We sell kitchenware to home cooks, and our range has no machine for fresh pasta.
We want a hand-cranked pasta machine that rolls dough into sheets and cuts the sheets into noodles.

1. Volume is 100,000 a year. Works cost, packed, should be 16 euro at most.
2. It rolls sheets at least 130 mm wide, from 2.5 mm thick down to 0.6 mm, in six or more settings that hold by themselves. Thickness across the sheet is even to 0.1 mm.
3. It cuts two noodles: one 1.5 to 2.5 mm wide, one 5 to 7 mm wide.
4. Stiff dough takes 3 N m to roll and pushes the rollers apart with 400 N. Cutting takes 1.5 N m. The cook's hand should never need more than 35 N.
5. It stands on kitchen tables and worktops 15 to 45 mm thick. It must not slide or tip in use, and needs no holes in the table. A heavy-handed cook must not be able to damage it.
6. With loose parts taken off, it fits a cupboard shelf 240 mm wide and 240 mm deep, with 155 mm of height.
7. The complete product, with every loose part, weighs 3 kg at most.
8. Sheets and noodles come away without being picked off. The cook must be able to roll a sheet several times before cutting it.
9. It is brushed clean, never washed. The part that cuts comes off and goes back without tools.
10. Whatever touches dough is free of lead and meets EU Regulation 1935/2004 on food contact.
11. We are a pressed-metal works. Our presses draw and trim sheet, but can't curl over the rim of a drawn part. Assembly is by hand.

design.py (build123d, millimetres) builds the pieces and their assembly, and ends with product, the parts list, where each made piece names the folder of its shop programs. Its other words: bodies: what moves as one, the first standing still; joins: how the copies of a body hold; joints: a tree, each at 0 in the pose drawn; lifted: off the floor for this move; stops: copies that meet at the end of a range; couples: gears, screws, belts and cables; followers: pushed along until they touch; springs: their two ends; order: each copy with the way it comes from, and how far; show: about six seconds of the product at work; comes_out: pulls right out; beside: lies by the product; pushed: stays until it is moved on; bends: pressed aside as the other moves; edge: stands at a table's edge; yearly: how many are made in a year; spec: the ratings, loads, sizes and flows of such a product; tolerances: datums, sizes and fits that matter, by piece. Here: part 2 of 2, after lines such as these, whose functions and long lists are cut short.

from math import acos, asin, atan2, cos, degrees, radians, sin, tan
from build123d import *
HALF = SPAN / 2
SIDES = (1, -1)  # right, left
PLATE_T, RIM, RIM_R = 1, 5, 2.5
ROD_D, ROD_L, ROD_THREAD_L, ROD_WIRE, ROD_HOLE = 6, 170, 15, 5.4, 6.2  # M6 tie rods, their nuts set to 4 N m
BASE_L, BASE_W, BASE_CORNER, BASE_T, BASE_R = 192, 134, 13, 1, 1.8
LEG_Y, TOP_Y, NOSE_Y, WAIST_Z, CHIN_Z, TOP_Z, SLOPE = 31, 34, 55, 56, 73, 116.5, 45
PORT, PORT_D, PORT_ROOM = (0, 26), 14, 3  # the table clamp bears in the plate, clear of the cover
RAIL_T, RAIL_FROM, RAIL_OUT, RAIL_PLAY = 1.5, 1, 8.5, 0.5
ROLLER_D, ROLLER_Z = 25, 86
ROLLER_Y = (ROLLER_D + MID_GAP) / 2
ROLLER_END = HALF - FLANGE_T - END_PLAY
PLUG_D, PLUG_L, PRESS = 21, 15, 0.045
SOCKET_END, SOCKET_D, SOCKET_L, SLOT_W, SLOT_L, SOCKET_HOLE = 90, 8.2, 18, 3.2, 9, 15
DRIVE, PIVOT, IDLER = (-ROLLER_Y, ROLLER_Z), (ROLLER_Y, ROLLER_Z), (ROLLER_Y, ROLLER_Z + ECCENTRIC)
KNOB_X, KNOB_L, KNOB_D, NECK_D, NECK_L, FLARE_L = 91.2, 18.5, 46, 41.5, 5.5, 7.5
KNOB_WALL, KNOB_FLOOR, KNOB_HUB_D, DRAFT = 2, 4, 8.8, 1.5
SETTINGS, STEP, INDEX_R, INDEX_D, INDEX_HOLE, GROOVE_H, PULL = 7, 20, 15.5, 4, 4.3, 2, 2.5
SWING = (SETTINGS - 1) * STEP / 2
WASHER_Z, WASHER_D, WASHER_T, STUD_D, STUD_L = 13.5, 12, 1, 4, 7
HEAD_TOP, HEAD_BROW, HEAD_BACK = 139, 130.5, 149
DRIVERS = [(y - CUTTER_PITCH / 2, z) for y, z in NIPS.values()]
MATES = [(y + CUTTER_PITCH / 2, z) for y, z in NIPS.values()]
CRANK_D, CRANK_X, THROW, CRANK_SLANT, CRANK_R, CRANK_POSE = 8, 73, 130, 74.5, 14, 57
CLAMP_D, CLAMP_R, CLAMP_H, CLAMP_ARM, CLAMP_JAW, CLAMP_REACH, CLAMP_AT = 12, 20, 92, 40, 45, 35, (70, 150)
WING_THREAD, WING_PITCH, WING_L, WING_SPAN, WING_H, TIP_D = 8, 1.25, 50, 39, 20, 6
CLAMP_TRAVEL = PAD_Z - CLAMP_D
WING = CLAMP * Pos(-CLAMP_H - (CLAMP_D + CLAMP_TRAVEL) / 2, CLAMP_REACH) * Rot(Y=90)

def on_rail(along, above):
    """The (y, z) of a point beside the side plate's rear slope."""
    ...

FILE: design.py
def made(material, finish, *names, **more):
    return {name: {"folder": name.lower().replace(" ", "_"), "material": material, "finish": finish, **more} for name in names}


def copies(name, *numbers):
    return [f"{name}-{n}" for n in numbers]


def put(way, travel, *names):
    return {"put": list(names), "from": way, "travel": travel}


def thread(male, d, pitch, start, end):
    return {"male": male, "d": d, "pitch": pitch, "from": [0, 0, start], "to": [0, 0, end]}

def hinge(name, on, moves, at, **more):
    return {"name": name, "type": "hinge", "on": on, "moves": moves, "at": [0, *at], "axis": [1, 0, 0], **more}


RIGHT, LEFT, ABOVE, BELOW = [1, 0, 0], [-1, 0, 0], [0, 0, 1], [0, 0, -1]
UP_RAIL = [0, -cos(radians(SLOPE)), sin(radians(SLOPE))]
OFF_RAIL = [0, sin(radians(SLOPE)), cos(radians(SLOPE))]
ALONG_CRANK = [0, -sin(radians(CRANK_POSE)), -cos(radians(CRANK_POSE))]
GRIP_AT = (-ROLLER_Y + THROW * ALONG_CRANK[1], ROLLER_Z + THROW * ALONG_CRANK[2])
HANDS = ("Right", "Left")
CUTTERS = ["Wide drive cutter-1", "Narrow drive cutter-1", "Wide mating cutter-1", "Narrow mating cutter-1"]
CUTTER_JOINTS = ["wide cutter", "narrow cutter", "wide mate", "narrow mate"]
HEAD_GUARDS = ["Near cutter guard-1", "Middle cutter guard-1", "Far cutter guard-1"]

product = {
    "name": "Hand-cranked pasta machine with cutter head",
    "yearly": 100000,
    "pieces": {
        **made("steel DC01", "chrome", "Base", "Right side plate", "Left side plate", "Right side cover", "Left side cover",
               "Right rail", "Left rail", "Right end plate", "Left end plate", "Right end cover", "Left end cover", "Knob cap",
               "Front guard", "Rear guard", "Near cutter guard", "Middle cutter guard", "Far cutter guard"),
        **made("steel DC01", "nickel", "Foot plate", "Bridge"),
        **made("stainless steel 430", "stainless steel", "Wide comb", "Narrow comb"),
        **made("stainless spring steel 301", "stainless steel", "Scraper", flexible=True),
        **made("mild steel S235", "nickel", "Spacer tube"),
        **made("aluminium 6082", "anodised aluminium", "Roller tube"),
        **made("steel C45", "chrome", "Crank"),  # cold-drawn rod, not annealed
        **made("steel C45", "nickel", "Clamp frame", threads=[{"male": False, "d": WING_THREAD, "pitch": WING_PITCH,
               "from": [-CLAMP_H - CLAMP_D / 2, CLAMP_REACH, 0], "to": [-CLAMP_H + CLAMP_D / 2, CLAMP_REACH, 0]}]),
        **made("cold-heading steel C10C", "nickel", "Tie rod",
               threads=[thread(True, ROD_D, 1, s * ROD_L / 2, s * (ROD_L / 2 - ROD_THREAD_L)) for s in SIDES]),
        **made("cold-heading steel C10C", "nickel", "Index pin", set=True),
        **made("steel C45", "nickel", "Socket journal", "Gear hub"),  # free of lead, beside the dough
        **made("steel C45", "nickel", "Wide drive cutter", "Wide mating cutter", "Narrow drive cutter", "Narrow mating cutter"),  # unhardened, for dough
        **made("steel C45", "nickel", "Eccentric shaft",  # free of lead too, as its grease may creep to the dough
               threads=[thread(True, STUD_D, 0.7, KNOB_X + WASHER_Z + STUD_L, KNOB_X + WASHER_Z)]),
        **made("sintered steel", "steel", "Roller gear", "Cutter gear"),
        **made("sintered bronze", "bronze", "End bush"),
        **made("acetal (POM)", "white plastic", "Large bush", "Right twin bush", "Left twin bush", "End washer"),
        **made("zinc", "chrome", "Knob"),
        **made("stainless steel 304", "stainless steel", "Knob spring"),
        **made("ABS", "#f2a51c plastic", "Grip", "Grip cap"),
        **made("rubber", "black rubber", "Foot"),
        "Base screw": {"bought": "ISO7045 M4x6"},
        "Cover screw": {"bought": "ISO7045 M3x6"},
        "Clinch nut": {"bought": "CLINCH M4"},
        "Standoff": {"bought": "STANDOFF M3x13", "material": "stainless steel 304", "finish": "stainless steel"},  # its head faces the dough
        "Tie nut": {"bought": "ISO4032 M6"},
        "Knob nut": {"bought": "ISO10511 M4"},
        "Knob washer": {"bought": "large washer ISO 7093 M4", "material": "stainless steel 304", "finish": "stainless steel"},
        "Drive pin": {"bought": "hardened dowel pin ISO 8734 3 m6 x 12", "material": "bearing steel 100Cr6", "finish": "steel"},
        "Grip retainer": {"bought": "push-on retaining clip for an 8 mm rod", "material": "spring steel", "finish": "blackened steel"},
        "Gear clip": {"bought": "push-on retaining clip for a 5 mm rod", "material": "spring steel", "finish": "blackened steel"},
        "Clamp screw": {"bought": "wing screw M8 x 50 with a 6 mm ball tip", "material": "bolt steel 23MnB4", "finish": "zinc steel",
                        "threads": [thread(True, WING_THREAD, WING_PITCH, WING_L, 0)]},
        "Clamp pad": {"bought": "snap-on swivel thrust pad 24 for a 6 mm ball tip", "material": "acetal (POM)", "finish": "black plastic"},
    },
    "bodies": {
        "frame": ["Base-1"],
        "drive roller": ["Roller tube-1", "Socket journal-1", "Gear hub-1", "Roller gear-1"],
        "crank": ["Crank-1", "Drive pin-1", "Grip retainer-1"],
        "grip": ["Grip-1", "Grip cap-1"],
        "shaft": ["Eccentric shaft-1", "Knob washer-1", "Knob nut-1"],
        "knob": ["Knob-1", "Knob cap-1"],
        "adjustable roller": ["Roller tube-2", "Gear hub-2", "End bush-1", "Roller gear-2", *copies("End washer", 1, 2)],
        "head": ["Right end plate-1", "Left end plate-1", "Right end cover-1", "Left end cover-1", *HEAD_GUARDS,
                 *copies("Standoff", 3, 4), *copies("Cover screw", 3, 4), *copies("Tie rod", 3, 4), *copies("Spacer tube", 3, 4),
                 *copies("Tie nut", 3, 4, 7, 8), *copies("Right twin bush", 1, 2), *copies("Left twin bush", 1, 2),
                 *copies("Wide comb", 1, 2), *copies("Narrow comb", 1, 2)],
        **{name: [CUTTERS[k], f"Cutter gear-{k + 1}", f"Gear clip-{k + 1}"] for k, name in enumerate(CUTTER_JOINTS)},
        "clamp screw": ["Clamp screw-1", "Clamp pad-1"],
    },

    "joins": [
        *[[f"{hand} rail-1", f"{hand} side plate-1", "weld"] for hand in HANDS],  # TIG, along the rail's inner edge
        # Clinch nuts and standoffs hold by no interference: the sheet flows into a groove under their heads
        *[[n, "Right side plate-1", "press"] for n in ("Clinch nut-1", "Clinch nut-2", "Standoff-1")],
        *[[n, "Left side plate-1", "press"] for n in ("Clinch nut-3", "Clinch nut-4", "Standoff-2")],
        ["Standoff-3", "Right end plate-1", "press"], ["Standoff-4", "Left end plate-1", "press"],
        ["Socket journal-1", "Roller tube-1", "press"], ["Gear hub-1", "Roller tube-1", "press"],
        ["Gear hub-2", "Roller tube-2", "press"], ["End bush-1", "Roller tube-2", "press"],
        *[[f"Large bush-{n}", f"{hand} side plate-1", "press"] for n, hand in enumerate(HANDS, 1)],
        *[[f"{hand} twin bush-{n}", f"{hand} end plate-1", "press"] for hand in HANDS for n in (1, 2)],
        *[[f"Gear clip-{n}", name, "clamp"] for n, name in enumerate(CUTTERS, 1)], ["Clamp pad-1", "Clamp screw-1", "snap"],
        *[[foot, f"Foot plate-{n}", "snap"] for n in (1, 2) for foot in copies("Foot", 2 * n - 1, 2 * n)],
        ["Index pin-1", "Bridge-1", "stake"], ["Knob cap-1", "Knob-1", "press"],
        ["Drive pin-1", "Crank-1", "press"], ["Grip retainer-1", "Crank-1", "clamp"],
        ["Grip cap-1", "Grip-1", "weld"],  # ultrasonic; the ridge that melts is left off the cap
    ],

    "joints": [
        hinge("drive", "frame", "drive roller", DRIVE, holds_by="hand"),
        # The crank goes into either drive cutter's socket likewise, and turns that pair
        {"name": "crank out", "type": "slide", "on": "drive roller", "moves": "crank", "at": [SOCKET_END, *DRIVE],
         "axis": RIGHT, "range": [0, SOCKET_L + 2], "comes_out": True},
        hinge("grip", "crank", "grip", GRIP_AT),
        hinge("gap", "frame", "shaft", PIVOT, range=[-SWING, SWING], after={"pull": PULL}, holds_by=["Index pin-1", "Knob-1"]),
        {"name": "pull", "type": "slide", "on": "shaft", "moves": "knob", "at": [-KNOB_X, *PIVOT], "axis": LEFT, "range": [0, PULL]},
        hinge("idler", "shaft", "adjustable roller", IDLER),
        # The head slides while its back is lifted; let go, it cocks within the rails' play and catches on their pips.
        {"name": "head off", "type": "slide", "on": "frame", "moves": "head", "at": [0, *on_rail(RAIL_FROM, RAIL_T)], "axis": UP_RAIL,
         "range": [0, 110], "comes_out": True},
        *[hinge(name, "head", name, at) for name, at in zip(CUTTER_JOINTS, DRIVERS + MATES)],
        {"name": "clamp", "type": "screw", "on": "frame", "moves": "clamp screw", "at": list(WING.position), "axis": RIGHT, "pitch": WING_PITCH,
         "range": [s * CLAMP_TRAVEL / 2 / WING_PITCH * 360 for s in (-1, 1)], "lifted": True},
    ],
    "stops": [
        {"joint": "pull", "at": 0, "between": ["Knob-1", "Eccentric shaft-1"]},
        {"joint": "pull", "at": PULL, "between": ["Knob-1", "Knob washer-1"]},
        *[{"joint": "gap", "at": s * SWING, "between": ["Knob-1", "Index pin-1"]} for s in SIDES],
        {"joint": "crank out", "at": 0, "between": ["Drive pin-1", "Socket journal-1"]},
        {"joint": "head off", "at": 0, "between": ["Right end plate-1", "Right rail-1"]},
    ],
    "couples": [
        {"follows": "wide mate", "drive": "wide cutter", "ratio": -1, "between": ["Cutter gear-3", "Cutter gear-1"]},
        {"follows": "narrow mate", "drive": "narrow cutter", "ratio": -1, "between": ["Cutter gear-4", "Cutter gear-2"]},
    ],
    "followers": [{"joint": "idler", "between": ["Roller gear-2", "Roller gear-1"], "pushed": True}],
    "bends": [["Scraper-1", "Roller tube-1"], ["Scraper-2", "Roller tube-2"]],
    "springs": [{"copy": "Knob spring-1", "from": ["knob", [-KNOB_X - KNOB_FLOOR, *PIVOT]], "to": ["shaft", [-KNOB_X - WASHER_Z, *PIVOT]]}],
    "order": [
        *[{"group": f"{hand} side", "steps": [
            {"put": [f"{hand} side plate-1"]}, put(OFF_RAIL, 10, f"{hand} rail-1"),
            put(ABOVE, 5, *copies("Clinch nut", 2 * n - 1, 2 * n)), put(inside, 20, f"Standoff-{n}", f"Large bush-{n}")]}
          for hand, n, inside in (("Right", 1, LEFT), ("Left", 2, RIGHT))],
        {"group": "drive roller", "steps": [{"put": ["Roller tube-1"]}, put(RIGHT, 20, "Socket journal-1"), put(LEFT, 20, "Gear hub-1")]},
        {"group": "adjustable roller", "steps": [
            {"put": ["Roller tube-2"]}, put(RIGHT, 20, "End bush-1"), put(LEFT, 20, "Gear hub-2"),
            put(RIGHT, 5, "End washer-1"), put(LEFT, 15, "End washer-2")]},
        {"group": "bridge", "steps": [{"put": ["Bridge-1"]}, put(LEFT, 10, "Index pin-1")]},
        {"group": "sheeter", "steps": [
            {"put": ["@Left side"]}, put(RIGHT, 20, "@drive roller"), put(RIGHT, 20, "@adjustable roller"),
            put(LEFT, 15, "Roller gear-1"), put(LEFT, 15, "Roller gear-2"), put(LEFT, 170, "Eccentric shaft-1"),
            put(LEFT, 40, "@bridge"), put(RIGHT, 20, *copies("Tie rod", 1, 2)), put(LEFT, 15, *copies("Tie nut", 5, 6)),
            put(RIGHT, 165, *copies("Spacer tube", 1, 2)), put(RIGHT, 10, "Front guard-1", "Rear guard-1", *copies("Scraper", 1, 2)),
            put(RIGHT, 25, "@Right side"), put(RIGHT, 15, *copies("Tie nut", 1, 2))]},
        {"group": "Right end", "steps": [
            {"put": ["Right end plate-1"]}, put(LEFT, 20, "Standoff-3", *copies("Right twin bush", 1, 2))]},
        *[{"group": pair, "steps": [{"put": [f"{pair} drive cutter-1"]}, put([0, 1, 0], 10, f"{pair} mating cutter-1"),
                                    put(BELOW, 10, *copies(f"{pair} comb", 1, 2))]} for pair in ("Wide", "Narrow")],
        {"group": "head", "steps": [
            {"put": ["Left end plate-1"]}, put(RIGHT, 20, "Standoff-4", *copies("Left twin bush", 1, 2)),
            put(RIGHT, 20, "@Wide"), put(RIGHT, 20, "@Narrow"),
            put(LEFT, 15, *copies("Cutter gear", 1, 2)), put(LEFT, 15, *copies("Cutter gear", 3, 4)),
            put(LEFT, 5, *copies("Gear clip", 1, 2, 3, 4)),
            put(RIGHT, 20, *copies("Tie rod", 3, 4)), put(LEFT, 15, *copies("Tie nut", 7, 8)),
            put(RIGHT, 165, *copies("Spacer tube", 3, 4)), put(RIGHT, 10, *HEAD_GUARDS),
            put(RIGHT, 25, "@Right end"), put(RIGHT, 15, *copies("Tie nut", 3, 4)),
            put(RIGHT, 20, "Right end cover-1"), put(RIGHT, 10, "Cover screw-3"),
            put(LEFT, 20, "Left end cover-1"), put(LEFT, 10, "Cover screw-4")]},
        {"group": "crank", "steps": [
            {"put": ["Crank-1"]}, put(ALONG_CRANK, 15, "Drive pin-1"), put(RIGHT, 80, "Grip-1"),
            put(RIGHT, 70, "Grip retainer-1"), put(RIGHT, 15, "Grip cap-1")]},
        {"put": ["Base-1"]}, put(ABOVE, 20, "@sheeter"), put(BELOW, 15, *copies("Foot plate", 1, 2)),
        put(BELOW, 15, *copies("Base screw", 1, 2, 3, 4)), put(BELOW, 15, *copies("Foot", 1, 2, 3, 4)),
        put(RIGHT, 20, "Right side cover-1"), put(RIGHT, 10, "Cover screw-1"),
        put(LEFT, 40, "Left side cover-1"), put(LEFT, 10, "Cover screw-2"),
        *[put(LEFT, 25, f"{name}-1") for name in ("Knob", "Knob spring", "Knob washer", "Knob nut", "Knob cap")],
        put(UP_RAIL, 45, "@head"), put(RIGHT, 25, "@crank"),
        put(ABOVE, 20, "Clamp frame-1"), put(LEFT, 45, "Clamp screw-1"), put(RIGHT, 10, "Clamp pad-1"),
    ],
    "show": [
        {"move": {"pull": PULL}, "seconds": 0.3}, {"move": {"gap": -SWING}, "seconds": 0.4}, {"move": {"pull": 0}, "seconds": 0.2},
        {"move": {"drive": -360, "grip": 360}, "seconds": 1.6, "steady": True},
        {"move": {"pull": PULL}, "seconds": 0.3}, {"move": {"gap": SWING}, "seconds": 0.6}, {"move": {"pull": 0}, "seconds": 0.2},
        {"move": {"drive": -720, "grip": 720}, "seconds": 1.6, "steady": True},
        {"move": {"head off": 40}, "seconds": 0.6}, {"move": {"head off": 0}, "seconds": 0.6},
    ],
    "spec": {
        "size": [355, None, HEAD_TOP], "grams": 2920,
        # The two 400 N are one pair of forces, spread along the nip, that parts the rollers
        "loads": [{"joint": "drive", "newton_metres": 3}, {"joint": "narrow cutter", "newton_metres": 1.5},
                  {"on": "Roller tube-2", "newtons": 400, "way": [0, 1, 0], "at": [0, *IDLER]},
                  {"on": "Roller tube-1", "newtons": 400, "way": [0, -1, 0], "at": [0, *DRIVE]},
                  {"on": "Right side plate-1", "newtons": 1200, "way": BELOW, "at": [HALF + PLATE_T / 2, PORT[0], PORT[1] - PORT_D / 2]}],  # the clamp, hand-tight
    },
    "tolerances": {  # the plugs are H6/u5 in the aluminium tubes: 0.028 to 0.050 tight
        "Roller tube": {"features": [{"at": [PLUG_D / 2, 0, s * (ROLLER_END - PLUG_L / 2)], "size": "H6", "ra": 0.8} for s in SIDES]},
        **{name: {"features": [{"at": [(PLUG_D + PRESS) / 2, 0, ROLLER_END - PLUG_L / 2], "size": [0.041 - PRESS, 0.050 - PRESS]}]}
           for name in ("Socket journal", "Gear hub", "End bush")},
    },
    "edge": [1, 0, BASE_L / 2 + 5],  # in use the table clamp holds it there
    "beside": ["Clamp frame-1", "Clamp screw-1", "Clamp pad-1"],
}
